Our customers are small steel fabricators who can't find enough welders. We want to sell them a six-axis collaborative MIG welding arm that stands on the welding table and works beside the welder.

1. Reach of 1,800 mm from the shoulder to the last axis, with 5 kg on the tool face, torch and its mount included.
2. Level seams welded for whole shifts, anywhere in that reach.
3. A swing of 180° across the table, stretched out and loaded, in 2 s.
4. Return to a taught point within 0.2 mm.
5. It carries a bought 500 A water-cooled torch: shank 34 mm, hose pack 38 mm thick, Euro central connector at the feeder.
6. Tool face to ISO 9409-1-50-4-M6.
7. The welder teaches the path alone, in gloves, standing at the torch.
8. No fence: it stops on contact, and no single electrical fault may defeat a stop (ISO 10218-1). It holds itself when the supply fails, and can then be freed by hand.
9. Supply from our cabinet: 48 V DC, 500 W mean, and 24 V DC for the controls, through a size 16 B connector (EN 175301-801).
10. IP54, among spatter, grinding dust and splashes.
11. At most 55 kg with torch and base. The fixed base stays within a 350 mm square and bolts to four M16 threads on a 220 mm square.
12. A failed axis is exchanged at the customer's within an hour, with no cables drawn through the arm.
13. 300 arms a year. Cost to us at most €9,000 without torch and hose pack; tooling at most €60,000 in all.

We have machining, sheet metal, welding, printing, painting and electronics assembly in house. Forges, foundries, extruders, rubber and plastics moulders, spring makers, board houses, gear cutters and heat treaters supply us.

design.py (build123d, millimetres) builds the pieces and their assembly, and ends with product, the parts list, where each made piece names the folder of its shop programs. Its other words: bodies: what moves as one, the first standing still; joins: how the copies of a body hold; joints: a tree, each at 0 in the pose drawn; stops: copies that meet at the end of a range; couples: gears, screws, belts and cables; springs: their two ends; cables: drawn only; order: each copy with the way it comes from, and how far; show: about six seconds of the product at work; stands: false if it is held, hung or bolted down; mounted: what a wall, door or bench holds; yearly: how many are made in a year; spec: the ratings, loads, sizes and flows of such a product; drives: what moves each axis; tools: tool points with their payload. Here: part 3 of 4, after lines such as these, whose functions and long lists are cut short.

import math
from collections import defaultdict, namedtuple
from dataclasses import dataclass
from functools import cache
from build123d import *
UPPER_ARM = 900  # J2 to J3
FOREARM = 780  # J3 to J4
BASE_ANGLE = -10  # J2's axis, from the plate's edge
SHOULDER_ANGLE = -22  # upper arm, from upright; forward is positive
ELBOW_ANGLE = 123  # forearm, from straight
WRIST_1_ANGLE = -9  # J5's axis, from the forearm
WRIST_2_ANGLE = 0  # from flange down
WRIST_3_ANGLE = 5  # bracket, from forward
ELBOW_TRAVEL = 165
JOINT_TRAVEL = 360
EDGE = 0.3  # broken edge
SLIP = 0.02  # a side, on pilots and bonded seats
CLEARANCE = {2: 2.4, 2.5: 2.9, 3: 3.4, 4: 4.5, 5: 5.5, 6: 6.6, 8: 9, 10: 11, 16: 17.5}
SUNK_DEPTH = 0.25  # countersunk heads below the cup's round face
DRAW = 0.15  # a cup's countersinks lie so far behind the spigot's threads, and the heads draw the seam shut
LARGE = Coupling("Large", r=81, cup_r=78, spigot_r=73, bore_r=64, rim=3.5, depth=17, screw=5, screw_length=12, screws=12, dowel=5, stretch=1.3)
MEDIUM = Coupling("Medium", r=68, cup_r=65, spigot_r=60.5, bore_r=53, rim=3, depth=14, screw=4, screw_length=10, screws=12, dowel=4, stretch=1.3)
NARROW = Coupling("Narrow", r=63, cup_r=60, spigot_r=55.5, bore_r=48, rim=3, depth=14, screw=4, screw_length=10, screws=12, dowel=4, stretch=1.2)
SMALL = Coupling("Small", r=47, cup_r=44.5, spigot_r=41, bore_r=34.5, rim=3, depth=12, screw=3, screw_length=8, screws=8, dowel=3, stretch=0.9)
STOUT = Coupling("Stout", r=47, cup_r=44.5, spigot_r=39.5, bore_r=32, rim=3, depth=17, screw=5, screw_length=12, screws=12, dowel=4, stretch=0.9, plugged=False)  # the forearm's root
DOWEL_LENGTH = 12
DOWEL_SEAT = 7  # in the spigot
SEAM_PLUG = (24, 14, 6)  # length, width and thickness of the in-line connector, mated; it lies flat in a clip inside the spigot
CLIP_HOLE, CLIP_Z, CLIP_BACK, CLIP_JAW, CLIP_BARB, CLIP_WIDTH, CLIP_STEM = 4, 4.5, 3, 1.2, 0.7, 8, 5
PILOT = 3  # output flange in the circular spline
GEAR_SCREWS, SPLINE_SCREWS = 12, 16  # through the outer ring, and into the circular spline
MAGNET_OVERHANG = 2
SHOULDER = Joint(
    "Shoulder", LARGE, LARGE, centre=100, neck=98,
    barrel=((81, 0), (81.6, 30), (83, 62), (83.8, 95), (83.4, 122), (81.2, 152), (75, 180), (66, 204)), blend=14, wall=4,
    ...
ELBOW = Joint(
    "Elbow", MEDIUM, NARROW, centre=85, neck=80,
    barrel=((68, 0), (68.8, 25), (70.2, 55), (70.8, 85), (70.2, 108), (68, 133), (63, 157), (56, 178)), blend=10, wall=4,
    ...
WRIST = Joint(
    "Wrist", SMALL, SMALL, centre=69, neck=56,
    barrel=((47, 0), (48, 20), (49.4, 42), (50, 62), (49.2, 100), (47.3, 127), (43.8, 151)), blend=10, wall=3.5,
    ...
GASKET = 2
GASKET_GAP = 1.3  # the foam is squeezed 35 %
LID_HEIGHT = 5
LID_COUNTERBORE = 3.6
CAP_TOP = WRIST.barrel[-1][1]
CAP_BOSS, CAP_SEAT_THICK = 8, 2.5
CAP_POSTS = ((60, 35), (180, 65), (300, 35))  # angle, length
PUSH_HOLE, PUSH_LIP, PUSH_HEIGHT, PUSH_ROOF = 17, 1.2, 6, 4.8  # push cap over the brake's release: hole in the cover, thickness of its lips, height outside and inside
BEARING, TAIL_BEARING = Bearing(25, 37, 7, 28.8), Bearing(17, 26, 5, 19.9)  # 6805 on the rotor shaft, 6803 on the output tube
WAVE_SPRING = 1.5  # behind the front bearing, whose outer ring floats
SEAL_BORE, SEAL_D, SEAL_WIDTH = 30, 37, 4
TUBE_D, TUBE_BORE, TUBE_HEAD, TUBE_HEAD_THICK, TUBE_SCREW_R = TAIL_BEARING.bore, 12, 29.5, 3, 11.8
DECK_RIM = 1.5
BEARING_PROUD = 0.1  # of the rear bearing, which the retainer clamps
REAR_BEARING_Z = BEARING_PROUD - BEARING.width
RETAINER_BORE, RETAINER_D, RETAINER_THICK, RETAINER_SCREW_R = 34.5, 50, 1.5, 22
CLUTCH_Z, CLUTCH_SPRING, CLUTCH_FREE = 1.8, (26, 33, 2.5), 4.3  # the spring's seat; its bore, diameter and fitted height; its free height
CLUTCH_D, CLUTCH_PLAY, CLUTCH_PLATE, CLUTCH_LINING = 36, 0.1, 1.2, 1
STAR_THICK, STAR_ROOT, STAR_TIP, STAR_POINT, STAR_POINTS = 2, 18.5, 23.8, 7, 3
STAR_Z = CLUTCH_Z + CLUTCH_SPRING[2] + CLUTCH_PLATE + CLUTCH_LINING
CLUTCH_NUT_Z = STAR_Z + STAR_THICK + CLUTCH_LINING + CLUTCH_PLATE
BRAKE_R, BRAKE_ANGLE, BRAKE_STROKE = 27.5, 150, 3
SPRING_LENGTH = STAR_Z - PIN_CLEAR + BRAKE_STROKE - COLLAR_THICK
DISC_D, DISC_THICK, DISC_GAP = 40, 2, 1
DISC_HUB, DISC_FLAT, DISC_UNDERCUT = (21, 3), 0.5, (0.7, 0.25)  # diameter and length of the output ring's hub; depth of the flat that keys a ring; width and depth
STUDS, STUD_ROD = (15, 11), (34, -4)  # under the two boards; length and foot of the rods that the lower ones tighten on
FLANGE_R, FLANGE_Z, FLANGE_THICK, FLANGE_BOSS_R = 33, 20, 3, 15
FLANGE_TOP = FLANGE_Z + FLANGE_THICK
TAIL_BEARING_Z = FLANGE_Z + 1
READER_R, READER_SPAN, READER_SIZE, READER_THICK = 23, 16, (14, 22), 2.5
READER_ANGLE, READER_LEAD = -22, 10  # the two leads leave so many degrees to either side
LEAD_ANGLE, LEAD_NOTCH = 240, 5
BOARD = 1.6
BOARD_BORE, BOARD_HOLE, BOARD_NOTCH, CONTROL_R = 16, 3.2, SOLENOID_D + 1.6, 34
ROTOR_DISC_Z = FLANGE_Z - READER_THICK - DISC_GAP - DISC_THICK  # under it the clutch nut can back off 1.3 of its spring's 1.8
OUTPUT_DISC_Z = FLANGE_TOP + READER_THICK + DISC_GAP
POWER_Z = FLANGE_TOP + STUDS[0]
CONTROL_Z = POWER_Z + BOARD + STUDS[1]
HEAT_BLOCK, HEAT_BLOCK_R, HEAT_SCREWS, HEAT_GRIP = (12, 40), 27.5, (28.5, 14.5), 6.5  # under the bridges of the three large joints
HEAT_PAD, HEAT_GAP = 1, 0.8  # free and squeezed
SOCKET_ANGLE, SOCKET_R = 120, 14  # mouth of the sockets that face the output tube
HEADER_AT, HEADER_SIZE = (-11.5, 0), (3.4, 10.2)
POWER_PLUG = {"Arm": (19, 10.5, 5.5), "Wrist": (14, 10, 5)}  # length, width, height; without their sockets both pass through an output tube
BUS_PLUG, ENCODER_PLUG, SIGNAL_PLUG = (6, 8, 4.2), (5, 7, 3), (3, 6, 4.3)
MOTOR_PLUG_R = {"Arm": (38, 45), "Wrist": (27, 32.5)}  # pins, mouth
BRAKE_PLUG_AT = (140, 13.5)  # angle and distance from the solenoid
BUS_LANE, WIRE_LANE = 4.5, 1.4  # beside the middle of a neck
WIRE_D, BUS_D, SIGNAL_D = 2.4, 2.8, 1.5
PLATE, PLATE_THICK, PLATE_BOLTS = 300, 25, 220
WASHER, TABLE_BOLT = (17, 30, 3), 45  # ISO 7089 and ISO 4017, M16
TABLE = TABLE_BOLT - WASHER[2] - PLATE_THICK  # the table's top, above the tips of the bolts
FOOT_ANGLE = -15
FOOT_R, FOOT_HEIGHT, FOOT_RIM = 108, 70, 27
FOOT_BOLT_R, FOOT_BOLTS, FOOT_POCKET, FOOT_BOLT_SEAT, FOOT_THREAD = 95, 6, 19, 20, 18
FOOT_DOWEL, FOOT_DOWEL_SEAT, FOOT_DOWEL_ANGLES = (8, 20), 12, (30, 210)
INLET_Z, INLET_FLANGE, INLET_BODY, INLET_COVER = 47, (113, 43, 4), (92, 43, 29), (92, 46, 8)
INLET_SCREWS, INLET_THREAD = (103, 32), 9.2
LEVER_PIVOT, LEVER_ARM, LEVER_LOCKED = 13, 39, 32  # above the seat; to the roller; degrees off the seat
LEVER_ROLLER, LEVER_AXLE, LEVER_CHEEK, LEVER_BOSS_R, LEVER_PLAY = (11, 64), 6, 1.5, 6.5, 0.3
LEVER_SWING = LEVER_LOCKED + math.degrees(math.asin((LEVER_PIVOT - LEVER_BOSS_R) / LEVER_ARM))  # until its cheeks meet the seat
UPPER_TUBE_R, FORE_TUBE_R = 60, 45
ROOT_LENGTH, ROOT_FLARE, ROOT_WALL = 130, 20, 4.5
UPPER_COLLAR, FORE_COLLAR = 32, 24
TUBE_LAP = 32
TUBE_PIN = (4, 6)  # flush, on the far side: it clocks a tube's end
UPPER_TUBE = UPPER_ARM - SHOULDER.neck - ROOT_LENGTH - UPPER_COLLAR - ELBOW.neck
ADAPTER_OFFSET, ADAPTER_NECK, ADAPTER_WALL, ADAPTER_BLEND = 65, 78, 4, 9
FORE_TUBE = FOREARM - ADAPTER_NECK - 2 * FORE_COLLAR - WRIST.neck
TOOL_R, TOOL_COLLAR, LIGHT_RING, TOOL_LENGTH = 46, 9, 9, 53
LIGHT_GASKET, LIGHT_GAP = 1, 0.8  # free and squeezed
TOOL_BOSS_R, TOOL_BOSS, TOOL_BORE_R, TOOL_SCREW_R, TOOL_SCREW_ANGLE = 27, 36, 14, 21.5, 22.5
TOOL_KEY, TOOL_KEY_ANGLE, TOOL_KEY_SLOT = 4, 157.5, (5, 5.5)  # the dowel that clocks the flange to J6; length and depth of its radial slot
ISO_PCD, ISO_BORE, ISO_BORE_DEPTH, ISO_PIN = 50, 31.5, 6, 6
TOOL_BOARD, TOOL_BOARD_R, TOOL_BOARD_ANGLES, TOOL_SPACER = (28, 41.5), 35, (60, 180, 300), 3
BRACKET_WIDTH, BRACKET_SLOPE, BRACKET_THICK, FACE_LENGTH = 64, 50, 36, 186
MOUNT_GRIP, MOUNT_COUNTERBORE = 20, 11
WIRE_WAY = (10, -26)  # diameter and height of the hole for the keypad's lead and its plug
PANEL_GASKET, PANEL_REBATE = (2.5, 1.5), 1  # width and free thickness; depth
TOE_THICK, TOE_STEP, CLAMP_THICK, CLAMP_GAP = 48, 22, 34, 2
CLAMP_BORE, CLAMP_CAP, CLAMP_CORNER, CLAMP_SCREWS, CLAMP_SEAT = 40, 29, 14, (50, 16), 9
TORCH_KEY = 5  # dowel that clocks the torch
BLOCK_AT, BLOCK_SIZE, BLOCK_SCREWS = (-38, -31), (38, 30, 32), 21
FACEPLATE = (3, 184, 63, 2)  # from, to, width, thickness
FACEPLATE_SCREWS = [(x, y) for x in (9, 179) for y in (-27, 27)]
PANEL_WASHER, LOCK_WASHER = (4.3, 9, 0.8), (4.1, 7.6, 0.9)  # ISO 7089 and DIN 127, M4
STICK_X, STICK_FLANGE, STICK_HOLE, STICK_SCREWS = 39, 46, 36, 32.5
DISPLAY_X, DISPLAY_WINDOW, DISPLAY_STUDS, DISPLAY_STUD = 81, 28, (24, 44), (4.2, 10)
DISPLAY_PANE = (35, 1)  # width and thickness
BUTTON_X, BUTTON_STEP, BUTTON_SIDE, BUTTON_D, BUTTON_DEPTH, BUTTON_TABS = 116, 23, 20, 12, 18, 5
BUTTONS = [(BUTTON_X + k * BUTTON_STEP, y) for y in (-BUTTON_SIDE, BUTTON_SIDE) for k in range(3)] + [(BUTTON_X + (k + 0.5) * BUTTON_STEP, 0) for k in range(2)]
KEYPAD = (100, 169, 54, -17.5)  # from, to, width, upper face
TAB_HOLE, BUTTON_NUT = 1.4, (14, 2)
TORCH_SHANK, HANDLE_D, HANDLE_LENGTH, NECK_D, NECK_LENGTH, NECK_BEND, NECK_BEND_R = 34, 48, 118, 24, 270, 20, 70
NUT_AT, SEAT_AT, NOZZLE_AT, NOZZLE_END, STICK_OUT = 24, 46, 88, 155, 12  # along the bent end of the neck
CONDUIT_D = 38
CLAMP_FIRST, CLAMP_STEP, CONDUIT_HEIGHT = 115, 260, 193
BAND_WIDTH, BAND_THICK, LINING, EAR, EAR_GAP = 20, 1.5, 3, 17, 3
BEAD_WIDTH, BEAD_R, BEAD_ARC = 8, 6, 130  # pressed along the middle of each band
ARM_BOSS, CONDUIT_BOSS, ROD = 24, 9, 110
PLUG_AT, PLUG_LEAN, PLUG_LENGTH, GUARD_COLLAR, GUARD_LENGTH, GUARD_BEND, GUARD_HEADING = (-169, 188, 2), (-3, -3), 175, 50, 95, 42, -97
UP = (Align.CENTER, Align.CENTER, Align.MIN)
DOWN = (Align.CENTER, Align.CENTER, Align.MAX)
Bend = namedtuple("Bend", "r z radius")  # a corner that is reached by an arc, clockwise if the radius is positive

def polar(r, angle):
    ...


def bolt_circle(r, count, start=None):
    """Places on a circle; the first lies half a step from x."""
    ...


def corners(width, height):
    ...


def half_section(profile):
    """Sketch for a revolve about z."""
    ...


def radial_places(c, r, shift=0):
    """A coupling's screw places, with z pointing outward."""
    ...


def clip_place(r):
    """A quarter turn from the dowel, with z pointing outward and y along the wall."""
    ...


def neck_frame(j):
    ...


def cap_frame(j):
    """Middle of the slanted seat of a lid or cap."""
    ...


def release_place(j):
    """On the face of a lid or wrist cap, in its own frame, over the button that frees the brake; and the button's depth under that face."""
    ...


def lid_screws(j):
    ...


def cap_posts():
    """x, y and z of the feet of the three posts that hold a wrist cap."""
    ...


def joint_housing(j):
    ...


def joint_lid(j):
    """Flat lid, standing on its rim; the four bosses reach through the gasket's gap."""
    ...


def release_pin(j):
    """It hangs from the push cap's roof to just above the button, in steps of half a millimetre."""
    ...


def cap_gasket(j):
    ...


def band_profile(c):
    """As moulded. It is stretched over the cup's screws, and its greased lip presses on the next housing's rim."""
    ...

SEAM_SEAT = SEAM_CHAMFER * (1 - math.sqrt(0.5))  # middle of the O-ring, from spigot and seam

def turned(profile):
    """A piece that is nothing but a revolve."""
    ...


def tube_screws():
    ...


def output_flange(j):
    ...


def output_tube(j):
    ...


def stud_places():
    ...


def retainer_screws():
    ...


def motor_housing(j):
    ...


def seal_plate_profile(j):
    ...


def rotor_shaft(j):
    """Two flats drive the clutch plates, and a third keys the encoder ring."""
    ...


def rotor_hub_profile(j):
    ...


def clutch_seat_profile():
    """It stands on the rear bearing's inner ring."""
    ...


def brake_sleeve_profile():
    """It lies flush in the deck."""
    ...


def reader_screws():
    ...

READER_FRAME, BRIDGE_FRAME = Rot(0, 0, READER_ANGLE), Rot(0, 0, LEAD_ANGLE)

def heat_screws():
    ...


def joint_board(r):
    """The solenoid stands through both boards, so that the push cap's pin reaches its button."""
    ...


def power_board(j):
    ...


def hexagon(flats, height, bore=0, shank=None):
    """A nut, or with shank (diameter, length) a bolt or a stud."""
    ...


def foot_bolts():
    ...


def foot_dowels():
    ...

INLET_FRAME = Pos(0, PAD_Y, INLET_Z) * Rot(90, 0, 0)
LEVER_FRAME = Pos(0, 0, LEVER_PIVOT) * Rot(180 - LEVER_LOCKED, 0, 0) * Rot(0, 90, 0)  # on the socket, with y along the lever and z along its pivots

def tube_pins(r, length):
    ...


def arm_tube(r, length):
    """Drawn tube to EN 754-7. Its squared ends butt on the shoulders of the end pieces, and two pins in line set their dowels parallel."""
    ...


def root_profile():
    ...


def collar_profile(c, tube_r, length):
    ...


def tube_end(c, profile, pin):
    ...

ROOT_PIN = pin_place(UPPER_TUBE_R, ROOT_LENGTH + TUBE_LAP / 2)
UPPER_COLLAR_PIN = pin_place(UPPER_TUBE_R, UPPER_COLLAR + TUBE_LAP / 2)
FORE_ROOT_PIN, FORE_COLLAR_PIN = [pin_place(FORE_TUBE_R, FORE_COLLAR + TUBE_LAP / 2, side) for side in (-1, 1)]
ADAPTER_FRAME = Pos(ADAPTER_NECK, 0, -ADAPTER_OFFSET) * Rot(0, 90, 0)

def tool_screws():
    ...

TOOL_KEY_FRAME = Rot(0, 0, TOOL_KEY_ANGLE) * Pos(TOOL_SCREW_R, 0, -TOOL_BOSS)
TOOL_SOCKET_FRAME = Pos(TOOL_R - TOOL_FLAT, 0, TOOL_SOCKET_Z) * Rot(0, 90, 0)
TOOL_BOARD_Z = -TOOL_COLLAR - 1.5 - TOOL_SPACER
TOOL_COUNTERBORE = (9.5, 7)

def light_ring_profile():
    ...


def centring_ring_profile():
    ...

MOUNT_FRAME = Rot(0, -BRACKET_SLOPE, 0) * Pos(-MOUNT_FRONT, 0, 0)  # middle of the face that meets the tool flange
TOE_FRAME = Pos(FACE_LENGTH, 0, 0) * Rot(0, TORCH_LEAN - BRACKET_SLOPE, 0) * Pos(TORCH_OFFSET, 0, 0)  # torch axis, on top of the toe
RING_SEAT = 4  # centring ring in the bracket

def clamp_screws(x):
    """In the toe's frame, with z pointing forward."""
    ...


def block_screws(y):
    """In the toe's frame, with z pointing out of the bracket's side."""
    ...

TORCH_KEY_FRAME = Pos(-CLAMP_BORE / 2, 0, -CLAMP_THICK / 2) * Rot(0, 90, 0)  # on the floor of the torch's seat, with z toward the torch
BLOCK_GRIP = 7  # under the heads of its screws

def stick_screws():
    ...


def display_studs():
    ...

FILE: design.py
@cache
def make_joystick():
    """Flange, stepped rubber boot and fluted twist knob with its button."""
    boot = [(19.5, 5), (19.5, 10, 2), (16.5, 11), (18, 13), (18, 18, 2), (13.5, 19), (15, 21), (15, 26, 2), (10.5, 27), (12, 29), (12, 34, 2), (7, 36), (7, 46)]
    knob = [(15.5, 46, 1.5), (15.5, 54), (13.5, 76, 2), (6, 77), (6, 79, 0.8), (0, 79)]
    with BuildPart() as stick:
        with BuildSketch():
            RectangleRounded(STICK_FLANGE, STICK_FLANGE, 3)
        extrude(amount=5)
        with Locations(*[(x, y, 5) for x, y in corners(STICK_SCREWS, STICK_SCREWS)]):
            CounterBoreHole(CLEARANCE[3] / 2, 3, 2)
        revolve(half_section([(0, -24), (STICK_HOLE / 2 - 1, -24), (STICK_HOLE / 2 - 1, 5), *boot, *knob]), Axis.Z)
        with Locations((0, 0, 54)):
            with PolarLocations(15.8, 16):
                Cylinder(1.2, 22, rotation=(0, -5, 0), align=UP, mode=Mode.SUBTRACT)
    return stick.part


@cache
def make_display():
    """z = 0 is the front of its board."""
    with BuildPart() as display:
        with BuildSketch():
            RectangleRounded(DISPLAY_STUDS[0] + 8, DISPLAY_STUDS[1] + 8, 2)
            with Locations(*corners(*DISPLAY_STUDS)):
                Circle(BOARD_HOLE / 2, mode=Mode.SUBTRACT)
        extrude(amount=-BOARD)
        Box(DISPLAY_WINDOW + 3, DISPLAY_WINDOW + 4, DISPLAY_STUD[1] - FACEPLATE[3] - DISPLAY_PANE[1] - 1, align=UP)
    return display.part


@cache
def make_push_button():
    with BuildPart() as button:
        revolve(half_section([(0, -BUTTON_DEPTH), (5.2, -BUTTON_DEPTH), (5.2, -12), (BUTTON_D / 2, -12), (BUTTON_D / 2, 0), (7.5, 0), (7.5, 0.5), (5.6, 1.5), (4.5, 1.5), (4.5, 3.5, EDGE), (0, 3.5)]), Axis.Z)
        with Locations(*[(side * BUTTON_TABS / 2, 0, -BUTTON_DEPTH) for side in (-1, 1)]):
            Cylinder(0.55, 4.5, align=DOWN)
    return button.part


# ================================================================ Torch and hose pack, bought; the torch's z = 0 is the top of the toe
TIP_FRAME = Pos(0, 0, -NECK_LENGTH) * Rot(0, 180 + NECK_BEND, 0)  # z along the bent end


@cache
def make_torch_handle():
    """Rings at its foot, six flats, and a flared lip round the conduit."""
    r, bore_r, flare = HANDLE_D / 2, CONDUIT_D / 2 + 0.5, 96
    rings = [corner for z in (7, 13) for corner in ((r, z), (r - 1, z), (r - 1, z + 2), (r, z + 2))]
    with BuildPart() as handle:
        revolve(half_section([(NECK_D / 2, -CLAMP_THICK - 3), (TORCH_SHANK / 2, -CLAMP_THICK - 3, 1), (TORCH_SHANK / 2, 2), (r, 2), *rings, (r, flare), Bend(r + 3.5, HANDLE_LENGTH - 7, 35),
                              Bend(r - 1, HANDLE_LENGTH, -4.5), (bore_r, HANDLE_LENGTH - 10), (bore_r, 90), (0, 90), (0, 0), (NECK_D / 2, 0)]), Axis.Z)
        with BuildSketch(Plane.XY.offset(40)):
            Circle(r + 1)
            RegularPolygon(r - 1.8, 6, major_radius=False, mode=Mode.SUBTRACT)
        extrude(amount=flare - 40, mode=Mode.SUBTRACT)
        with Locations(*[(r, 0, z) for z in range(20, 38, 5)]):  # grip ribs
            Box(3, r, 2, mode=Mode.SUBTRACT)
        with Locations(TORCH_KEY_FRAME):  # the shank's locating hole
            Cylinder(TORCH_KEY / 2 + SLIP, DOWEL_LENGTH - DOWEL_SEAT + 0.5, align=UP, mode=Mode.SUBTRACT)
    return handle.part


@cache
def make_torch_neck():
    end = (TIP_FRAME * Pos(0, 0, SEAT_AT)).position
    with BuildPart() as neck:
        with BuildLine(Plane.XZ):
            FilletPolyline((0, 0), (0, -NECK_LENGTH), (end.X, end.Z), radius=NECK_BEND_R)
        with BuildSketch():
            Circle(NECK_D / 2)
            Circle(NECK_D / 2 - 2.5, mode=Mode.SUBTRACT)
        sweep()
    return neck.part


@cache
def make_torch_nut():
    with BuildPart() as nut:
        revolve(half_section([(NECK_D / 2, NUT_AT), (18.5, NUT_AT, 3), (18.5, SEAT_AT, 2), (NECK_D / 2, SEAT_AT)]), Axis.Z)
        with Locations((0, 0, NUT_AT)):
            with PolarLocations(21, 8):  # flutes
                Cylinder(4, SEAT_AT - NUT_AT, align=UP, mode=Mode.SUBTRACT)
    return nut.part


@cache
def make_nozzle_seat():
    return turned([(3, SEAT_AT), (15, SEAT_AT), (15, NOZZLE_AT - 12), (14, NOZZLE_AT - 11), (14, NOZZLE_AT - 8), (15, NOZZLE_AT - 7), (15, NOZZLE_AT, 1), (11, NOZZLE_AT), (11, NOZZLE_AT + 14), (7, NOZZLE_AT + 16), (7, NOZZLE_AT + 34), (3, NOZZLE_AT + 34)])


@cache
def make_gas_nozzle():
    return turned([(11, NOZZLE_AT), (13.5, NOZZLE_AT), (13.5, NOZZLE_AT + 26), (9.5, NOZZLE_END, 0.6), (8, NOZZLE_END), (11, NOZZLE_AT + 26)])


@cache
def make_contact_tip():
    return turned([(0.6, NOZZLE_AT + 26), (3, NOZZLE_AT + 26), (3, NOZZLE_AT + 34), (5, NOZZLE_AT + 34), (5, NOZZLE_END - 12), (2.5, NOZZLE_END - 2), (0.6, NOZZLE_END - 2)])


@cache
def make_feeder_plug():
    """Euro central connector with its union nut and ribbed kink guard."""
    ribs = [point for z in range(60, 140, 16) for point in ((22, z), (23.5, z + 2), (23.5, z + 12), (22, z + 14))]
    return turned([(0, 12), (15, 12), (15, 0), (20, 0), (20, 10), (23.5, 12), (23.5, 42, 2), (21, 44), *ribs, (23, 142), (25.5, 146), (25.5, PLUG_LENGTH), (0, PLUG_LENGTH)])


@cache
def make_guard_collar():
    inside = CONDUIT_D / 2 + 0.5
    return turned([(inside, 0), (25.5, 0), (27, 30), (24, GUARD_COLLAR), (inside, GUARD_COLLAR)])


def guard_frame(share):
    """A place along the bent spring guard, from the top of its collar."""
    radius = GUARD_LENGTH / math.radians(GUARD_BEND)
    return Pos(radius, 0, 0) * Rot(0, share * GUARD_BEND, 0) * Pos(-radius, 0, 0)


@cache
def make_spring_guard(turns=11, wire=4.5):
    coil_r = CONDUIT_D / 2 + wire / 2 + 0.3
    points = [(guard_frame(k / (8 * turns)) * Pos(*polar(coil_r, 45 * k), wire / 2)).position for k in range(8 * turns + 1)]
    with BuildPart() as guard:
        with BuildLine():
            coil = Spline(*points)
        with BuildSketch(Plane(coil @ 0, z_dir=coil % 0)):
            Circle(wire / 2)
        sweep(is_frenet=True)
    return guard.part


def ear_x(bore_r):
    return bore_r + LINING + BAND_THICK + EAR / 2 + 1


@cache
def clamp_half(bore_r, boss=0):
    """Half of a two-screw pipe clamp, above y = 0. The half with the M8 boss has tapped ears."""
    inside, outside = bore_r + LINING, bore_r + LINING + BAND_THICK
    with BuildPart() as half:
        with BuildSketch():
            Circle(outside)
            with Locations((0, EAR_GAP + BAND_THICK)):
                Rectangle(2 * (outside + EAR), 2 * BAND_THICK)
            Circle(inside, mode=Mode.SUBTRACT)
            split(bisect_by=Plane.XZ.offset(-EAR_GAP), keep=Keep.BOTTOM)
        extrude(amount=BAND_WIDTH / 2, both=True)
        bead = half_section([(outside - 0.5, -BEAD_WIDTH / 2), (outside, -BEAD_WIDTH / 2), Bend(outside, BEAD_WIDTH / 2, -BEAD_R), (outside - 0.5, BEAD_WIDTH / 2)])
        revolve(Rot(0, 0, 90 - BEAD_ARC / 2) * bead, Axis.Z, BEAD_ARC)
        with Locations(*[Pos(side * ear_x(bore_r), EAR_GAP, 0) * Rot(90, 0, 0) for side in (-1, 1)]):
            Hole(3 if boss else CLEARANCE[6] / 2, 2 * BAND_THICK)
        if boss:
            with Locations(Pos(0, outside - 1, 0) * Rot(-90, 0, 0)):
                add(hexagon(13, boss + 1))
                with Locations((0, 0, 1)):
                    Cylinder(4, boss, align=UP, mode=Mode.SUBTRACT)
    return half.part


@cache
def clamp_lining(bore_r):
    """Rubber lining of one half, hooked round both edges of the band."""
    band, back, half = bore_r + LINING, bore_r + LINING + BAND_THICK, BAND_WIDTH / 2
    with BuildPart() as lining:
        revolve(half_section([(bore_r - 0.3, -half - 2), (back + 1, -half - 2), (back + 1, half + 2), (bore_r - 0.3, half + 2)]), Axis.Z)
        revolve(half_section([(band, -half), (back, -half), (back, 2 - half), (back + 2, 2 - half), (back + 2, half - 2), (back, half - 2), (back, half), (band, half)]), Axis.Z, mode=Mode.SUBTRACT)
        with Locations((back + 2, 0), (-back - 2, 0)):
            Box(2 * (BAND_THICK + 2.5), 2 * (EAR_GAP + 2 * BAND_THICK), BAND_WIDTH, mode=Mode.SUBTRACT)
        split(bisect_by=Plane.XZ, keep=Keep.BOTTOM)
    return lining.part


# ================================================================ The pieces that come in several sizes, or are plain turned
@cache
def make_shoulder_housing():
    return joint_housing(SHOULDER)


@cache
def make_shoulder_lid():
    return joint_lid(SHOULDER)


@cache
def make_shoulder_gasket():
    return cap_gasket(SHOULDER)


@cache
def make_shoulder_output_flange():
    return output_flange(SHOULDER)


@cache
def make_shoulder_output_tube():
    return output_tube(SHOULDER)


@cache
def make_shoulder_motor_housing():
    return motor_housing(SHOULDER)


@cache
def make_shoulder_seal_plate():
    return turned(seal_plate_profile(SHOULDER))


@cache
def make_shoulder_rotor_shaft():
    return rotor_shaft(SHOULDER)


@cache
def make_shoulder_rotor_hub():
    return turned(rotor_hub_profile(SHOULDER))


@cache
def make_elbow_housing():
    return joint_housing(ELBOW)


@cache
def make_elbow_lid():
    return joint_lid(ELBOW)


@cache
def make_elbow_gasket():
    return cap_gasket(ELBOW)


@cache
def make_elbow_output_flange():
    return output_flange(ELBOW)


@cache
def make_elbow_output_tube():
    return output_tube(ELBOW)


@cache
def make_elbow_motor_housing():
    return motor_housing(ELBOW)


@cache
def make_elbow_seal_plate():
    return turned(seal_plate_profile(ELBOW))


@cache
def make_elbow_rotor_shaft():
    return rotor_shaft(ELBOW)


@cache
def make_elbow_rotor_hub():
    return turned(rotor_hub_profile(ELBOW))


@cache
def make_wrist_housing():
    return joint_housing(WRIST)


@cache
def make_wrist_gasket():
    return cap_gasket(WRIST)


@cache
def make_wrist_output_flange():
    return output_flange(WRIST)


@cache
def make_wrist_output_tube():
    return output_tube(WRIST)


@cache
def make_wrist_motor_housing():
    return motor_housing(WRIST)


@cache
def make_wrist_seal_plate():
    return turned(seal_plate_profile(WRIST))


@cache
def make_wrist_rotor_shaft():
    return rotor_shaft(WRIST)


@cache
def make_large_seam_band():
    return turned(band_profile(LARGE))


@cache
def make_shoulder_release_pin():
    return release_pin(SHOULDER)


@cache
def make_elbow_release_pin():
    return release_pin(ELBOW)


@cache
def make_wrist_release_pin():
    return release_pin(WRIST)


@cache
def make_medium_seam_band():
    return turned(band_profile(MEDIUM))


@cache
def make_narrow_seam_band():
    return turned(band_profile(NARROW))


@cache
def make_small_seam_band():
    return turned(band_profile(SMALL))


@cache
def make_stout_seam_band():
    return turned(band_profile(STOUT))


@cache
def make_brake_sleeve():
    return turned(brake_sleeve_profile())


@cache
def make_clutch_seat():
    return turned(clutch_seat_profile())


@cache
def make_arm_power_board():
    return power_board(SHOULDER)


@cache
def make_wrist_power_board():
    return power_board(WRIST)


@cache
def make_control_board():
    return joint_board(CONTROL_R)


@cache
def make_upper_arm_root():
    return tube_end(LARGE, root_profile(), ROOT_PIN)


@cache
def make_upper_arm_tube():
    return arm_tube(UPPER_TUBE_R, UPPER_TUBE)


@cache
def make_upper_arm_collar():
    return tube_end(NARROW, collar_profile(NARROW, UPPER_TUBE_R, UPPER_COLLAR), UPPER_COLLAR_PIN)


@cache
def make_forearm_tube():
    return arm_tube(FORE_TUBE_R, FORE_TUBE)


@cache
def make_forearm_collar():
    return tube_end(SMALL, collar_profile(SMALL, FORE_TUBE_R, FORE_COLLAR), FORE_COLLAR_PIN)


@cache
def make_forearm_root():
    return tube_end(STOUT, collar_profile(STOUT, FORE_TUBE_R, FORE_COLLAR), FORE_ROOT_PIN)


@cache
def make_light_ring():
    return turned(light_ring_profile())


@cache
def make_centring_ring():
    return turned(centring_ring_profile())


# ================================================================ Where the links stand
def flipped(frame):
    return frame * Rot(180, 0, 0)


def on_neck(frame, j):
    """The frame of a joint whose neck is coupled there."""
    return frame * neck_frame(j).inverse()


BASE = Pos(0, 0, TABLE)
FOOT = BASE * Pos(0, 0, PLATE_THICK) * Rot(0, 0, FOOT_ANGLE)
OUT_1 = FOOT * Pos(0, 0, FOOT_HEIGHT)
J1 = OUT_1 * Rot(0, 0, BASE_ANGLE - FOOT_ANGLE)
OUT_2 = J1 * neck_frame(SHOULDER)
J2 = OUT_2 * Rot(0, 0, 180 + SHOULDER_ANGLE)
ARM_ROOT = J2 * neck_frame(SHOULDER)
ARM_TOP = flipped(ARM_ROOT * Pos(0, 0, UPPER_ARM - SHOULDER.neck - ELBOW.neck))
J3 = on_neck(ARM_TOP, ELBOW)
OUT_3 = J3 * Rot(0, 0, 180 + ELBOW_ANGLE)
FORE_ROOT = OUT_3 * ADAPTER_FRAME
FORE = FORE_ROOT * Pos(0, 0, -ADAPTER_NECK) * Rot(0, 0, 180)  # z along the forearm from J3's axis, y up
FORE_END = flipped(FORE * Pos(0, 0, FOREARM - WRIST.neck))
J4 = on_neck(FORE_END, WRIST)
OUT_4 = J4 * Rot(0, 0, 180 - WRIST_1_ANGLE)
J5 = on_neck(OUT_4, WRIST)
OUT_5 = J5 * Rot(0, 0, WRIST_2_ANGLE - 90)
J6 = on_neck(OUT_5, WRIST)
OUT_6 = J6 * Rot(0, 0, 180 + WRIST_3_ANGLE)
TOOL = OUT_6 * Pos(0, 0, -TOOL_LENGTH)
BRACKET = TOOL * MOUNT_FRAME.inverse()
TOE = BRACKET * TOE_FRAME
PLUG = BASE * Pos(*PLUG_AT) * Rot(*PLUG_LEAN, 0)
GUARD = PLUG * Pos(0, 0, PLUG_LENGTH + GUARD_COLLAR) * Rot(0, 0, GUARD_HEADING)


# ================================================================ Copies, joins and the order of assembly
places, bodies, joins = defaultdict(list), defaultdict(list), []
FORWARD, BACKWARD = (0, 0, 1), (0, 0, -1)


def put(kind, body, *spots):
    """Stands copies of a kind on a body, and gives their names."""
    first = len(places[kind]) + 1
    places[kind] += spots
    names = [f"{kind}-{first + k}" for k in range(len(spots))]
    bodies[body] += names
    return names


def join(how, holder, *held):
    joins.extend([name, holder[0], how] for names in held for name in names)


def point(frame, *xyz):
    return [round(v, 3) for v in (frame * Pos(*xyz)).position]


def heading(frame, way=FORWARD):
    return [round(v, 6) for v in ((frame * Pos(*way)).position - frame.position).normalized()]


def fit(names, frame, travel, way=FORWARD):
    """A step of the order: these copies come from that way of the frame."""
    return {"put": names, "from": heading(frame, way), "travel": travel}


def screw_in(kind, body, spots, travel):
    """A step for screws that stand side by side."""
    return fit(put(kind, body, *spots), spots[0], travel)


def aside(name, *steps):
    return {"group": name, "steps": list(steps)}


def lifted(frame, spots, z=0):
    return [frame * Pos(x, y, z) for x, y in spots]

def dress_spigot(c, frame, body, holder):
    """A spigot gets its dowel, its O-ring, and the clip with the connector at which the harness parts."""
    pin = put(f"Dowel {c.dowel}", body, frame * Pos(c.dowel_r, 0, c.depth - DOWEL_SEAT))
    join("press", holder, pin)
    steps = [fit(pin + put(f"{c.name} seam O-ring", body, frame * Pos(0, 0, SEAM_SEAT)), frame, c.depth + 5)]
    if c.plugged:
        wall = frame * clip_place(c.bore_r)
        clip, connector = put("Connector clip", body, wall), put("Seam connector", body, wall * Pos(0, 0, -CLIP_BACK))
        join("press", holder, clip)
        join("snap", clip, connector)  # drawn mated; its other half comes on the next module's lead
        steps += [fit(clip, wall, CLIP_STEM + 3, BACKWARD), fit(connector, wall, SEAM_PLUG[1] + 4, BACKWARD)]
    return steps


def couple(c, frame, body):
    """The seam connector is mated with the two sides held a hand's breadth apart. Then come the radial screws, and the band, which is stretched over them."""
    steps = [screw_in(f"Coupling screw M{c.screw}", body, [frame * place], c.screw_length + 4) for place in radial_places(c, c.cup_r - SUNK_DEPTH + DRAW)]
    return steps + [{"put": put(f"{c.name} seam band", body, frame), "in_place": "opened"}]


def plug_places(j):
    """On a joint's deck. All sockets stand on top of their boards, and are plugged in on the bench before anything covers them:
    a joint has two leads of its own, one through its tube and one through its neck, and each ends in half a seam connector."""
    power, control = Pos(0, 0, POWER_Z + BOARD), Pos(0, 0, CONTROL_Z + BOARD)
    inward = Rot(0, 0, SOCKET_ANGLE) * Pos(SOCKET_R, 0) * Rot(0, 0, 180)
    return {
        "power": [power * inward, power * Pos(j.board_r - 3, 0)],
        "bus": [control * inward, control * Pos(CONTROL_R - 3, BUS_LANE)],
        "motor": [power * BRIDGE_FRAME * Pos(MOTOR_PLUG_R[j.boards][1], 0)],
        "encoder": [control * READER_FRAME * Rot(0, 0, side * READER_LEAD) * Pos(CONTROL_R - 2, 0) for side in (1, -1)],
        "brake": [power * Rot(0, 0, BRAKE_ANGLE) * Pos(BRAKE_R, 0) * Rot(0, 0, BRAKE_PLUG_AT[0]) * Pos(BRAKE_PLUG_AT[1], 0)],
    }


# Rated is the lesser of the gear's limit for average torque and what the motor gives through it all day; peak lies within the gear's repeated peak.
# Stretched out level with 5 kg, the arm asks 310 N m of J2, and 340 with the hose pack. The motor holds 360 all day, and the gear bears 460 again and again;
# its 280 is a mean over the turns that it makes. The controller keeps that mean, which limits welding to about 1,500 of the 1,800 reach in level work.
# The travel is the bare arm's: with the hose pack on, the controller's limits are set closer
Drive = namedtuple("Drive", "name joint housing output fixed turning angle travel rated peak speed")
AXES = (
    Drive("J1 base", SHOULDER, J1, OUT_1, "shoulder", "base", BASE_ANGLE - FOOT_ANGLE, JOINT_TRAVEL, 280, 400, 150),
    Drive("J2 shoulder", SHOULDER, J2, OUT_2, "upper arm", "shoulder", SHOULDER_ANGLE, JOINT_TRAVEL, 280, 430, 150),
    Drive("J3 elbow", ELBOW, J3, OUT_3, "upper arm", "forearm", ELBOW_ANGLE, ELBOW_TRAVEL, 135, 200, 150),
    Drive("J4 wrist 1", WRIST, J4, OUT_4, "forearm", "wrist 1", -WRIST_1_ANGLE, JOINT_TRAVEL, 31, 50, 180),
    Drive("J5 wrist 2", WRIST, J5, OUT_5, "wrist 1", "wrist 2", WRIST_2_ANGLE, JOINT_TRAVEL, 31, 50, 180),
    Drive("J6 wrist 3", WRIST, J6, OUT_6, "wrist 2", "tool", WRIST_3_ANGLE, JOINT_TRAVEL, 31, 50, 180),
)
joints, stops, springs, couples, drives = [], [], [], [], []


def joint_module(a):
    """Stands the pieces of one joint, and gives the steps that build it on the bench."""
    j, g, size, name = a.joint, a.joint.gear, a.joint.name, a.name[:2]
    H, O, fixed, turning, rotor, latch, slip = a.housing, a.output, a.fixed, a.turning, f"{name} rotor", f"{name} brake", f"{name} brake star"
    deck, posts = H * Pos(0, 0, j.deck), stud_places()
    brake, readers, bridges = deck * Pos(*polar(BRAKE_R, BRAKE_ANGLE)), deck * READER_FRAME * Pos(0, 0, FLANGE_Z), deck * BRIDGE_FRAME * Pos(0, 0, FLANGE_TOP)
    front_seat, tail = O * Pos(0, 0, j.face + PILOT - BEARING.width), O * Pos(0, 0, j.deck + OUTPUT_DISC_Z)

    def on_deck(kind, body, *heights):
        return put(kind, body, *[deck * Pos(0, 0, z) for z in heights])

    def bearing(kind, frame, inside, outside):
        return put(f"{kind} bearing inner ring", inside, frame), put(f"{kind} bearing outer ring", outside, frame)

    housing = put(f"{size} housing", fixed, H)
    can = put(f"{size} motor housing", fixed, H)
    stack = put(f"{size} stator", fixed, H * Pos(0, 0, j.stack))
    coils = put(f"{size} stator windings", fixed, H * Pos(0, 0, j.stack))
    shaft = put(f"{size} rotor shaft", rotor, H)
    hub = put(f"{size} rotor hub", rotor, H * Pos(0, 0, j.stack - MAGNET_OVERHANG)) if j.lid_r else []
    magnets = put(f"{size} rotor", rotor, H * Pos(0, 0, j.stack - MAGNET_OVERHANG))
    rear = bearing("Rotor", deck * Pos(0, 0, REAR_BEARING_Z), rotor, fixed)
    front = bearing("Rotor", front_seat, rotor, turning)
    plate = put(f"{size} seal plate", fixed, H * Pos(0, 0, j.brim))
    seal = put("Shaft seal", fixed, H * Pos(0, 0, j.brim - SEAL_WIDTH))
    spline = put(f"{size} circular spline", turning, O * Pos(0, 0, j.face))
    outer_ring = put(f"{size} crossed roller bearing", fixed, H * Pos(0, 0, j.face))
    hat = put(f"{size} flexspline", fixed, H * Pos(0, 0, j.face))
    cam = put(f"{size} wave generator", rotor, H * Pos(0, 0, j.face))
    sleeve = put("Brake sleeve", fixed, brake)
    star = put("Brake star", slip, deck * Pos(0, 0, STAR_Z) * Rot(0, 0, BRAKE_ANGLE + 180 / STAR_POINTS))
    linings = on_deck("Clutch lining", slip, STAR_Z - CLUTCH_LINING, STAR_Z + STAR_THICK)
    clutch = on_deck("Clutch plate", rotor, STAR_Z - CLUTCH_LINING - CLUTCH_PLATE, CLUTCH_NUT_Z - CLUTCH_PLATE)
    nut = on_deck("Clutch nut", rotor, CLUTCH_NUT_Z)
    spring = put("Brake spring", fixed, brake)
    pin = put("Brake pin", latch, brake)
    plunger = put("Solenoid plunger", latch, brake * Pos(0, 0, FLANGE_TOP))
    solenoid = put("Brake solenoid", fixed, brake * Pos(0, 0, FLANGE_TOP))
    bush = put(f"{j.boards} lead bush", fixed, deck * Pos(*polar(j.lead_r, LEAD_ANGLE), DECK_RIM))
    carrier = put("Encoder flange", fixed, deck)
    steady = bearing("Tube", deck * Pos(0, 0, TAIL_BEARING_Z), turning, fixed)
    flange = put(f"{size} output flange", turning, O)
    tube = put(f"{size} output tube", turning, O)
    disc = put("Output encoder disc", turning, tail)
    power = on_deck(f"{j.boards} power board", fixed, POWER_Z)
    control = on_deck("Control board", fixed, CONTROL_Z)
    header = put("Stacking header", fixed, deck * Pos(*HEADER_AT, POWER_Z + BOARD))
    grip = put("Harness grip", fixed, deck * Pos(0, 0, POWER_Z) * Rot(0, 0, SOCKET_ANGLE))
    kinds = {"power": f"{j.boards} power plug", "bus": "Bus plug", "motor": f"{j.boards} motor plug", "encoder": "Encoder plug", "brake": "Signal plug"}
    plugs = {use: put(kinds[use], fixed, *[deck * spot for spot in spots]) for use, spots in plug_places(j).items()}
    cooling, pad = [], []
    if j.lid_r:
        cooling = [fit(put("Heat block", fixed, bridges), H, 10), screw_in("Heat block screw", fixed, lifted(bridges, heat_screws(), HEAT_GRIP), 25)]
        pad = [fit(put("Heat pad", fixed, bridges * Pos(HEAT_BLOCK_R, 0, STUDS[0] - HEAT_GAP / 2)), H, 40)]
        join("glue", cooling[0]["put"], pad[0]["put"])  # it is tacky on one side

    join("glue", can, stack)
    join("glue", hub or shaft, magnets)
    join("glue", star, linings)
    join("glue", shaft, nut)  # wicking thread lock, once the slip torque is set
    join("glue", tube, disc)  # retaining compound fills the play at the flat
    join("press", shaft, hub, cam, rear[0])
    join("press", cam if g.hollow else shaft, front[0])
    join("press", can, plate, sleeve)
    join("press", plate, seal)
    join("press", carrier, steady[1])
    join("snap" if j.lid_r else "press", can, bush)
    join("snap", power, grip)  # it goes in round the lead that runs through this joint's tube
    join("solder", power, header)  # drawn mated; its socket half is soldered to the control board
    join("solder", power, plugs["power"], plugs["motor"], plugs["brake"])
    join("solder", control, plugs["bus"], plugs["encoder"])

    parent, child, sense = (turning, fixed, -1) if j is SHOULDER else (fixed, turning, 1)
    hinge = {"type": "hinge", "at": point(H, 0, 0, j.face), "axis": heading(H), "after": {latch: -BRAKE_STROKE}}
    joints.append({"name": a.name, "on": parent, "moves": child, "range": [-a.travel - a.angle, a.travel - a.angle], **hinge})
    joints.append({"name": rotor, "on": fixed, "moves": rotor, **hinge})
    # The wave spring squeezes the star's dry linings between two keyed plates. The nut is set on the bench to the joint's slip torque
    # and locked: caught at speed, the star slips and spares the gear.
    joints.append({"name": slip, "on": rotor, "moves": slip, "holds_by": [clutch[1], linings[1]], **hinge})
    joints.append({"name": latch, "type": "slide", "on": fixed, "moves": latch, "at": point(brake, 0, 0, 0), "axis": heading(H), "range": [-BRAKE_STROKE, 0]})
    stops.extend([{"joint": latch, "at": -BRAKE_STROKE, "between": plunger + solenoid}, {"joint": latch, "at": 0, "between": pin + solenoid}])
    springs.append({"copy": spring[0], "from": [fixed, point(brake, 0, 0, 0)], "to": [latch, point(brake, 0, 0, SPRING_LENGTH)]})
    couples.append({"follows": rotor, "drive": a.name, "ratio": sense * (g.ratio + 1), "between": cam + (hat if sense < 0 else spline), "unit": True})
    drives.append({"joint": a.name, "by": stack + magnets, "rated": a.rated, "peak": a.peak, "speed": a.speed, "brake": True})

    return [
        aside(f"{name} rotor", {"put": shaft}, *([fit(hub, H, 70, BACKWARD)] if hub else []), fit(magnets, H, 70, BACKWARD)),
        aside(f"{name} seal", {"put": plate}, fit(seal, H, 8, BACKWARD)),
        aside(f"{name} star", {"put": star}, fit(linings[:1], H, 5, BACKWARD), fit(linings[1:], H, 5)),
        aside(f"{name} encoder head", {"put": carrier}, fit(steady[0] + steady[1], H, 8),
              fit(put("Rotor encoder reader", fixed, flipped(readers)), H, 22, BACKWARD),
              fit(put("Output encoder reader", fixed, readers * Pos(0, 0, FLANGE_THICK)), H, 8),
              screw_in("Reader screw", fixed, lifted(readers, reader_screws(), FLANGE_THICK + READER_THICK), 12), *cooling),
        # The rear bearing locates the rotor both ways. It goes in first, and guides the shaft's tail while the magnets enter the stator.
        aside(f"{name} cartridge", {"put": can}, fit(stack + coils, H, 50, BACKWARD), fit(rear[0] + rear[1], H, 12), fit(sleeve + bush, H, 16),
              fit(on_deck("Bearing retainer", fixed, BEARING_PROUD), H, 5), screw_in("Retainer screw", fixed, lifted(deck, retainer_screws(), BEARING_PROUD + RETAINER_THICK), 10),
              fit([f"@{name} rotor"], H, 85, BACKWARD), fit([f"@{name} seal"], H, 55, BACKWARD), fit(spline + outer_ring + hat + cam, H, 55, BACKWARD),
              fit(front[0] + front[1], H, 12, BACKWARD), fit(on_deck("Clutch seat", rotor, 0), H, 22), fit(on_deck(f"{size} clutch spring", rotor, CLUTCH_Z), H, 20),
              fit(clutch[:1], H, 18), fit([f"@{name} star"], H, 16), fit(clutch[1:], H, 12), fit(nut, H, 12),
              fit(on_deck("Rotor encoder disc", rotor, ROTOR_DISC_Z), H, 8), fit(on_deck("Rotor disc nut", rotor, ROTOR_DISC_Z + DISC_THICK), H, 6),
              fit(spring, H, 22), fit(pin, H, 25), screw_in("Encoder flange rod", fixed, lifted(deck, posts, sum(STUD_ROD)), 25),
              fit([f"@{name} encoder head"], H, 33), screw_in("Power board stud", fixed, lifted(deck, posts, FLANGE_TOP), 18)),
        aside(f"{name} output", {"put": flange}, fit(put("Wave spring", turning, front_seat * Pos(0, 0, -WAVE_SPRING)), O, 12), fit(tube, O, j.deck + 25, BACKWARD),
              screw_in("Output tube screw", turning, [flipped(spot) for spot in lifted(O, tube_screws(), j.output.floor - TUBE_HEAD_THICK)], 20)),
        aside(f"{name} power stage", {"put": power}, fit(header + plugs["power"] + plugs["motor"] + plugs["brake"], H, 15), fit(grip, H, 15, BACKWARD)),
        aside(f"{name} controller", {"put": control}, fit(plugs["bus"] + plugs["encoder"], H, 10)),
        aside(name, {"put": housing}, fit([f"@{name} cartridge"], H, j.deck + 35, BACKWARD),
              screw_in(f"{size} gear screw", fixed, [flipped(spot) for spot in lifted(H, bolt_circle(g.pcd / 2, GEAR_SCREWS), j.brim - g.ring)], g.screw_length + 30),
              fit([f"@{name} output"], O, j.deck + 25, BACKWARD),
              screw_in(f"{size} spline screw", turning, [flipped(spot) for spot in lifted(O, bolt_circle(g.spline_pcd / 2, SPLINE_SCREWS), j.output.floor)], 35),
              fit(disc, H, 50), fit(put("Output disc nut", turning, tail * Pos(0, 0, DISC_HUB[1])), H, 50), fit(solenoid + plunger, H, 55), *pad,
              fit([f"@{name} power stage"], H, 50), screw_in("Control board stud", fixed, lifted(deck, posts, POWER_Z + BOARD), 45),
              fit([f"@{name} controller"], H, 30), screw_in("Board screw", fixed, lifted(deck, posts, CONTROL_Z + BOARD), 30),
              *dress_spigot(j.neck_end, H * neck_frame(j), fixed, housing)),
    ]


def close_joint(a):
    """The gasket is stuck to its lid or cap on the bench, and stays on it."""
    j, H, body, name = a.joint, a.housing, a.fixed, f"{a.name[:2]} cover"
    seat = H * cap_frame(j)
    way_on = seat * Pos(0, 0, GASKET_GAP) if j.lid_r else H
    cover = put(f"{j.name} lid" if j.lid_r else "Wrist cap", body, way_on)
    gasket = put(f"{j.name} gasket", body, seat * Pos(0, 0, GASKET_GAP - GASKET))
    release = way_on * release_place(j)[0]
    push, pin = put("Push cap", body, release), put(f"{j.name} release pin", body, release * Pos(0, 0, PUSH_ROOF))
    join("glue", cover, gasket)
    join("snap", cover, push)
    join("glue", push, pin)
    steps = [aside(name, {"put": cover}, fit(gasket, way_on, 10, BACKWARD), fit(push, release, 20), fit(pin, release, 20, BACKWARD))]
    if j.lid_r:
        return [*steps, fit([f"@{name}"], way_on, 20), screw_in("Cap screw", body, lifted(way_on, lid_screws(j), LID_HEIGHT - LID_COUNTERBORE), 15)]
    steps += [fit(put(f"Cap post {length}", body, H * Pos(*foot)), H, 80) for (_, length), foot in zip(CAP_POSTS, cap_posts())]
    return [*steps, fit([f"@{name}"], H, 75), screw_in("Cap screw", body, [H * Pos(x, y, CAP_TOP - CAP_BOSS + CAP_SEAT_THICK) for x, y, _ in cap_posts()], 20)]


def base():
    plate, foot = put("Base plate", "base", BASE), put("Foot", "base", FOOT)
    bolts = corners(PLATE_BOLTS, PLATE_BOLTS)
    dowels = put("Foot dowel", "base", *lifted(FOOT, foot_dowels(), -FOOT_DOWEL_SEAT))
    inlet = FOOT * INLET_FRAME
    socket, cover = put("Base socket", "base", inlet), put("Base socket cover", "base", inlet)
    lever = put("Base socket lever", "socket lever", inlet)
    roller = put("Base socket roller", "socket lever", inlet * LEVER_FRAME * Pos(0, LEVER_ARM, -LEVER_ROLLER[1] / 2))
    join("press", plate, dowels)
    # Pushed toward the seat, the lever frees the dust cover or the hood of the cabinet's cable. It has a detent of its own.
    joints.append({"name": "socket lever", "type": "hinge", "on": "base", "moves": "socket lever", "at": point(inlet, 0, 0, LEVER_PIVOT), "axis": heading(inlet, (1, 0, 0)),
                   "range": [0, round(LEVER_SWING, 2)], "holds_by": lever + socket})
    stops.extend([{"joint": "socket lever", "at": 0, "between": lever + cover}, {"joint": "socket lever", "at": round(LEVER_SWING, 2), "between": lever + foot}])
    return [{"put": plate}, fit(put("Table washer", "base", *lifted(BASE, bolts, PLATE_THICK)), FOOT, 10), screw_in("Table bolt", "base", lifted(BASE, bolts, PLATE_THICK + WASHER[2]), 50),
            fit(dowels, FOOT, 20), fit(foot, FOOT, 20), screw_in("Foot screw", "base", lifted(FOOT, foot_bolts(), FOOT_BOLT_SEAT), 90),
            fit(socket + cover + lever + roller, inlet, 30), screw_in("Base socket screw", "base", lifted(inlet, corners(*INLET_SCREWS), INLET_FLANGE[2]), 50),
            *dress_spigot(LARGE, OUT_1, "base", foot)]


def bonded_tube(name, body, r, length, root_frame, root_length, collar_frame):
    root, collar, start = put(f"{name} root", body, root_frame), put(f"{name} collar", body, collar_frame), root_frame * Pos(0, 0, root_length)
    tube, spots = put(f"{name} tube", body, start), [start * spot * Pos(0, 0, -TUBE_PIN[1]) for spot in tube_pins(r, length)]
    pins = put("Tube pin", body, *spots)
    join("glue", tube, root, collar)
    join("press", root, pins[:1])
    join("press", collar, pins[1:])
    return aside(name, {"put": root}, fit(tube, root_frame, TUBE_LAP + 5), fit(collar, root_frame, TUBE_LAP + 5), fit(pins, spots[0], 10))


def elbow():
    adapter = put("Elbow adapter", "forearm", OUT_3)
    return aside("Elbow", {"put": adapter}, *dress_spigot(MEDIUM, OUT_3, "forearm", adapter), *dress_spigot(STOUT, FORE_ROOT, "forearm", adapter))


TOOL_BOARD_FRAME = flipped(Pos(0, 0, TOOL_BOARD_Z))
TOOL_PLUGS = {"bus": Rot(0, 0, TOOL_SCREW_ANGLE) * Pos(32, 0, BOARD) * Rot(0, 0, 180), "signal": Pos(32, 0, BOARD)}  # on the tool board
KEYPAD_FRAME = flipped(Pos(0, 0, KEYPAD[3]))
KEYPAD_PLUGS = [Pos(KEYPAD[0] + 1, y, BOARD) * Rot(0, 0, 180) for y in (0, 11, -11)]  # bus, joystick, display


def tool_flange():
    O, board_frame = OUT_6, OUT_6 * TOOL_BOARD_FRAME
    adapter, light = put("Tool adapter", "tool", O), put("Light ring", "tool", O * Pos(0, 0, LIGHT_GAP - TOOL_COLLAR - LIGHT_RING))
    board, flange = put("Tool board", "tool", board_frame), put("Tool flange", "tool", O)
    plugs = put("Bus plug", "tool", board_frame * TOOL_PLUGS["bus"]) + put("Signal plug", "tool", board_frame * TOOL_PLUGS["signal"])
    pin = put("Dowel 6", "tool", TOOL * Pos(0, ISO_PCD / 2, DOWEL_SEAT - DOWEL_LENGTH))
    key = put(f"Dowel {TOOL_KEY}", "tool", O * TOOL_KEY_FRAME * Pos(0, 0, DOWEL_SEAT - DOWEL_LENGTH))
    holes, socket = [polar(TOOL_BOARD_R, angle) for angle in TOOL_BOARD_ANGLES], O * TOOL_SOCKET_FRAME
    gasket = put("Light ring gasket", "tool", O * Pos(0, 0, (LIGHT_GAP - LIGHT_GASKET) / 2 - TOOL_COLLAR - LIGHT_RING))
    seal = put("Keypad lead seal", "tool", O * Pos(0, 0, -TOOL_BOSS))
    join("glue", adapter, light)
    join("solder", board, plugs)
    join("press", flange, pin, seal)
    join("press", adapter, key)
    # The board's bus plug goes in first, with its two short leads: one to J6's seam connector, one through the flange's centre to the keypad's.
    # The socket goes into the loose flange. Its lead is long enough to be plugged in with the flange held off, and then lies once round the boss.
    return [aside("Tool electronics", {"put": board}, fit(plugs, board_frame, 10)), aside("Tool face", {"put": flange}, fit(seal, O, 30), screw_in("Tool socket", "tool", [socket], 15)),
            aside("Tool", {"put": adapter}, *dress_spigot(SMALL, O, "tool", adapter), fit(key, board_frame, DOWEL_LENGTH),
                  fit(put("Tool board spacer", "tool", *lifted(board_frame, holes, -TOOL_SPACER)), board_frame, 30),
                  fit(["@Tool electronics"], board_frame, 30), screw_in("Tool board screw", "tool", lifted(board_frame, holes, BOARD), 35), fit(light, board_frame, 30),
                  fit(gasket, board_frame, 25), fit(["@Tool face"], board_frame, 25),
                  screw_in("Tool flange screw", "tool", [flipped(spot) for spot in lifted(TOOL, tool_screws(), TOOL_COUNTERBORE[1])], 35),
                  fit(pin, board_frame, DOWEL_LENGTH))]


def teaching_bracket():
    face, board_frame = BRACKET * Pos(0, 0, FACEPLATE[3]), BRACKET * KEYPAD_FRAME
    bracket, plate, board = put("Teaching bracket", "tool", BRACKET), put("Faceplate", "tool", BRACKET), put("Keypad board", "tool", board_frame)
    studs = put("Display standoff", "tool", *[flipped(spot) for spot in lifted(face, display_studs())])
    buttons = put("Push button", "tool", *lifted(face, BUTTONS))
    plugs = put("Bus plug", "tool", *[board_frame * spot for spot in KEYPAD_PLUGS])
    pane = put("Display pane", "tool", BRACKET * Pos(DISPLAY_X, 0, -DISPLAY_PANE[1]))
    link = put("Keypad connector", "tool", BRACKET * Pos(0, 0, WIRE_WAY[1]) * Rot(0, 90, 0))
    block = TOE * Pos(BLOCK_AT[0], -BRACKET_WIDTH / 2, BLOCK_AT[1])
    join("glue", plate, pane)
    join("press", bracket, link)  # it draws out toward the flange on the slack of its lead, and parts there
    join("press", plate, studs)  # clinched: the plate flows into a groove behind each head
    join("solder", board, plugs, buttons)
    return [aside("Bracket", {"put": bracket}, fit(link, BRACKET, 45, (-1, 0, 0))),
            fit(put("Centring ring", "tool", TOOL * Pos(0, 0, -RING_SEAT)), TOOL, 12, BACKWARD), fit(["@Bracket"], TOOL, 15, BACKWARD),
            screw_in("Bracket screw", "tool", [flipped(spot) for spot in lifted(TOOL, bolt_circle(ISO_PCD / 2, 4), -MOUNT_GRIP)], 50),
            aside("Keypad", {"put": board}, fit(plugs, board_frame, 10)),
            aside("Control panel", {"put": plate}, fit(studs, face, 12), fit(pane, face, 12, BACKWARD), fit(put("Display", "tool", face * Pos(DISPLAY_X, 0, -DISPLAY_STUD[1])), face, 10, BACKWARD),
                  screw_in("Display screw", "tool", [flipped(spot) for spot in lifted(face, display_studs(), -DISPLAY_STUD[1] - BOARD)], 10),
                  fit(buttons, face, 25), fit(put("Push button nut", "tool", *lifted(BRACKET, BUTTONS, -BUTTON_NUT[1])), face, 25, BACKWARD), fit(["@Keypad"], face, 10, BACKWARD),
                  fit(put("Joystick", "tool", face * Pos(STICK_X, 0)), face, 30), screw_in("Joystick screw", "tool", lifted(face, stick_screws(), 3), 12),
                  screw_in("Joystick nut", "tool", [flipped(spot) for spot in lifted(BRACKET, stick_screws())], 25)),
            fit(put("Faceplate gasket", "tool", BRACKET * Pos(0, 0, -(PANEL_REBATE + PANEL_GASKET[1]) / 2)), face, 5),
            fit(["@Control panel"], face, 32), fit(put("Faceplate washer", "tool", *lifted(face, FACEPLATE_SCREWS)), face, 6),
            fit(put("Faceplate lock washer", "tool", *lifted(face, FACEPLATE_SCREWS, PANEL_WASHER[2])), face, 6),
            screw_in("Faceplate screw, thread lock", "tool", lifted(face, FACEPLATE_SCREWS, PANEL_WASHER[2] + LOCK_WASHER[2]), 14),
            fit(put("Grip block", "tool", block), TOE, 15, (0, -1, 0)), screw_in("Grip block screw", "tool", [TOE * spot for spot in block_screws(-BRACKET_WIDTH / 2 - BLOCK_GRIP)], 45),
            fit(put("Grip", "tool", block * Pos(0, -BLOCK_SIZE[1] / 2, BLOCK_SIZE[2] / 2)), TOE, 15)]


def torch():
    handle, sleeve, cap = put("Torch handle", "tool", TOE), put("Insulating sleeve", "tool", TOE), put("Clamp cap", "tool", TOE)
    neck = put("Torch neck", "tool", TOE)
    for kind in ("Torch nut", "Nozzle seat", "Contact tip", "Gas nozzle"):
        neck += put(kind, "tool", TOE * TIP_FRAME)
    key = put(f"Dowel {TORCH_KEY}", "tool", TOE * TORCH_KEY_FRAME * Pos(0, 0, -DOWEL_SEAT))
    join("press", ["Teaching bracket-1"], key)
    join("clamp", sleeve, handle, cap, ["Teaching bracket-1"])
    return [fit(key, TOE, 30, (1, 0, 0)), aside("Torch", {"put": handle}, fit(sleeve, TOE, 45, BACKWARD), fit(neck, TOE, 45, BACKWARD)), fit(["@Torch"], TOE, 40, (1, 0, 0)), fit(cap, TOE, 40, (1, 0, 0)),
            screw_in("Clamp screw", "tool", [TOE * spot for spot in clamp_screws(CLAMP_SEAT + 1)], 40)]


def stand_off(z):
    """A lined clamp round the forearm, a threaded rod, and a lined clamp for the conduit."""
    def half(size, kind, frame):
        shell, lining = put(f"{size} clamp {kind}", "forearm", frame), put(f"{size} clamp lining", "forearm", frame)
        return fit(shell + lining, frame, 30, (0, 1, 0))

    def screws(frame, bore_r):
        return screw_in("Pipe clamp screw", "forearm", [frame * Pos(side * ear_x(bore_r), -EAR_GAP - 2 * BAND_THICK) * Rot(90, 0, 0) for side in (-1, 1)], 35)

    arm, conduit = FORE * Pos(0, 0, z), FORE * Pos(0, CONDUIT_HEIGHT, z) * Rot(0, 0, 180)
    upright = arm * Rot(-90, 0, 0)
    steps = [half("Arm", "saddle", arm), half("Arm", "strap", arm * Rot(0, 0, 180)), screws(arm, FORE_TUBE_R),
             screw_in("Stand-off rod", "forearm", [upright * Pos(0, 0, CONDUIT_HEIGHT - CONDUIT_D / 2 - LINING - BAND_THICK - 1)], 25),
             screw_in("Stand-off nut", "forearm", [upright * Pos(0, 0, FORE_TUBE_R + LINING + BAND_THICK + ARM_BOSS)], 100),
             {**half("Conduit", "saddle", conduit), "from": heading(upright)}, half("Conduit", "strap", conduit * Rot(0, 0, 180)), screws(conduit, CONDUIT_D / 2)]
    join("clamp", ["Forearm tube-1"], steps[0]["put"][1:], steps[1]["put"][1:])
    return steps


def feeder_end():
    """The plug dangles from the hose pack until it goes into the wire feeder, which stands clear of the arm's sweep."""
    # It hangs on the conduit and has no bearing on the base
    joints.append({"name": "feeder plug", "type": "hinge", "on": "base", "moves": "feeder plug", "at": point(GUARD * guard_frame(1), 0, 0, 0), "axis": heading(GUARD * guard_frame(1)), "slack": True})
    return [fit(put("Feeder plug", "feeder plug", PLUG) + put("Guard collar", "feeder plug", PLUG * Pos(0, 0, PLUG_LENGTH)) + put("Spring guard", "feeder plug", GUARD), PLUG, 20, (-1, 0, 0))]


order = base()
order += [*joint_module(AXES[0]), fit(["@J1"], OUT_1, 30), *couple(LARGE, OUT_1, "base")]
order += [*joint_module(AXES[1]), fit(["@J2"], OUT_2, 30), *couple(LARGE, OUT_2, "shoulder")]
order += [bonded_tube("Upper arm", "upper arm", UPPER_TUBE_R, UPPER_TUBE, ARM_ROOT, ROOT_LENGTH, ARM_TOP), fit(["@Upper arm"], ARM_ROOT, 30), *couple(LARGE, ARM_ROOT, "upper arm")]
order += [*joint_module(AXES[2]), fit(["@J3"], ARM_TOP, 25, BACKWARD), *couple(NARROW, ARM_TOP, "upper arm")]
order += [elbow(), fit(["@Elbow"], OUT_3, 25, BACKWARD), *couple(MEDIUM, OUT_3, "forearm")]
order += [bonded_tube("Forearm", "forearm", FORE_TUBE_R, FORE_TUBE, FORE_ROOT, FORE_COLLAR, FORE_END), fit(["@Forearm"], FORE_ROOT, 25), *couple(STOUT, FORE_ROOT, "forearm")]
order += [*joint_module(AXES[3]), fit(["@J4"], FORE_END, 25, BACKWARD), *couple(SMALL, FORE_END, "forearm")]
order += [*joint_module(AXES[4]), fit(["@J5"], OUT_4, 25, BACKWARD), *couple(SMALL, OUT_4, "wrist 1")]
order += [*joint_module(AXES[5]), fit(["@J6"], OUT_5, 25, BACKWARD), *couple(SMALL, OUT_5, "wrist 2")]
order += [*tool_flange(), fit(["@Tool"], OUT_6, 25, BACKWARD), *couple(SMALL, OUT_6, "tool")]
order += [step for a in AXES for step in close_joint(a)]
order += teaching_bracket() + torch()
order += [step for k in range(3) for step in stand_off(CLAMP_FIRST + k * CLAMP_STEP)]
order += feeder_end()


# ================================================================ Harness and hose pack
def way(body, frame, *rows):
    """Points of a cable on one body, each row a place in the frame and perhaps a heading."""
    return [[body, point(frame, *row[:3]), *([heading(frame, row[3])] if row[3:] else [])] for row in rows]


def backward(points):
    return [[body, at, *[[-v for v in toward] for toward in rest]] for body, at, *rest in reversed(points)]


Core = namedtuple("Core", "d finish bus lane bore")  # lane: beside the middle of a neck; bore: its place at the back of an output tube
HARNESS = (Core(WIRE_D, "red plastic", False, WIRE_LANE, (2.5, WIRE_LANE)), Core(WIRE_D, "black plastic", False, -WIRE_LANE, (2.5, -WIRE_LANE)), Core(BUS_D, "violet plastic", True, BUS_LANE, (-2, 0)))
X, Y, Z, MINUS_X, MINUS_Y, DOWNWARD = (1, 0, 0), (0, 1, 0), FORWARD, (-1, 0, 0), (0, -1, 0), BACKWARD
HARNESS_BEND, MIDDLE_LANE = 9, 1.5


def plug_height(j, core):
    return j.deck + BOARD + (CONTROL_Z + BUS_PLUG[2] / 2 if core.bus else POWER_Z + POWER_PLUG[j.boards][2] / 2)


def seam_plug_end(c, core, side):
    """Where a core enters a seam connector, in the coupling's frame: from the cup on side 1, from the spigot on side -1."""
    return side * SEAM_PLUG[0] / 2, c.plug_r + core.lane - MIDDLE_LANE, CLIP_Z
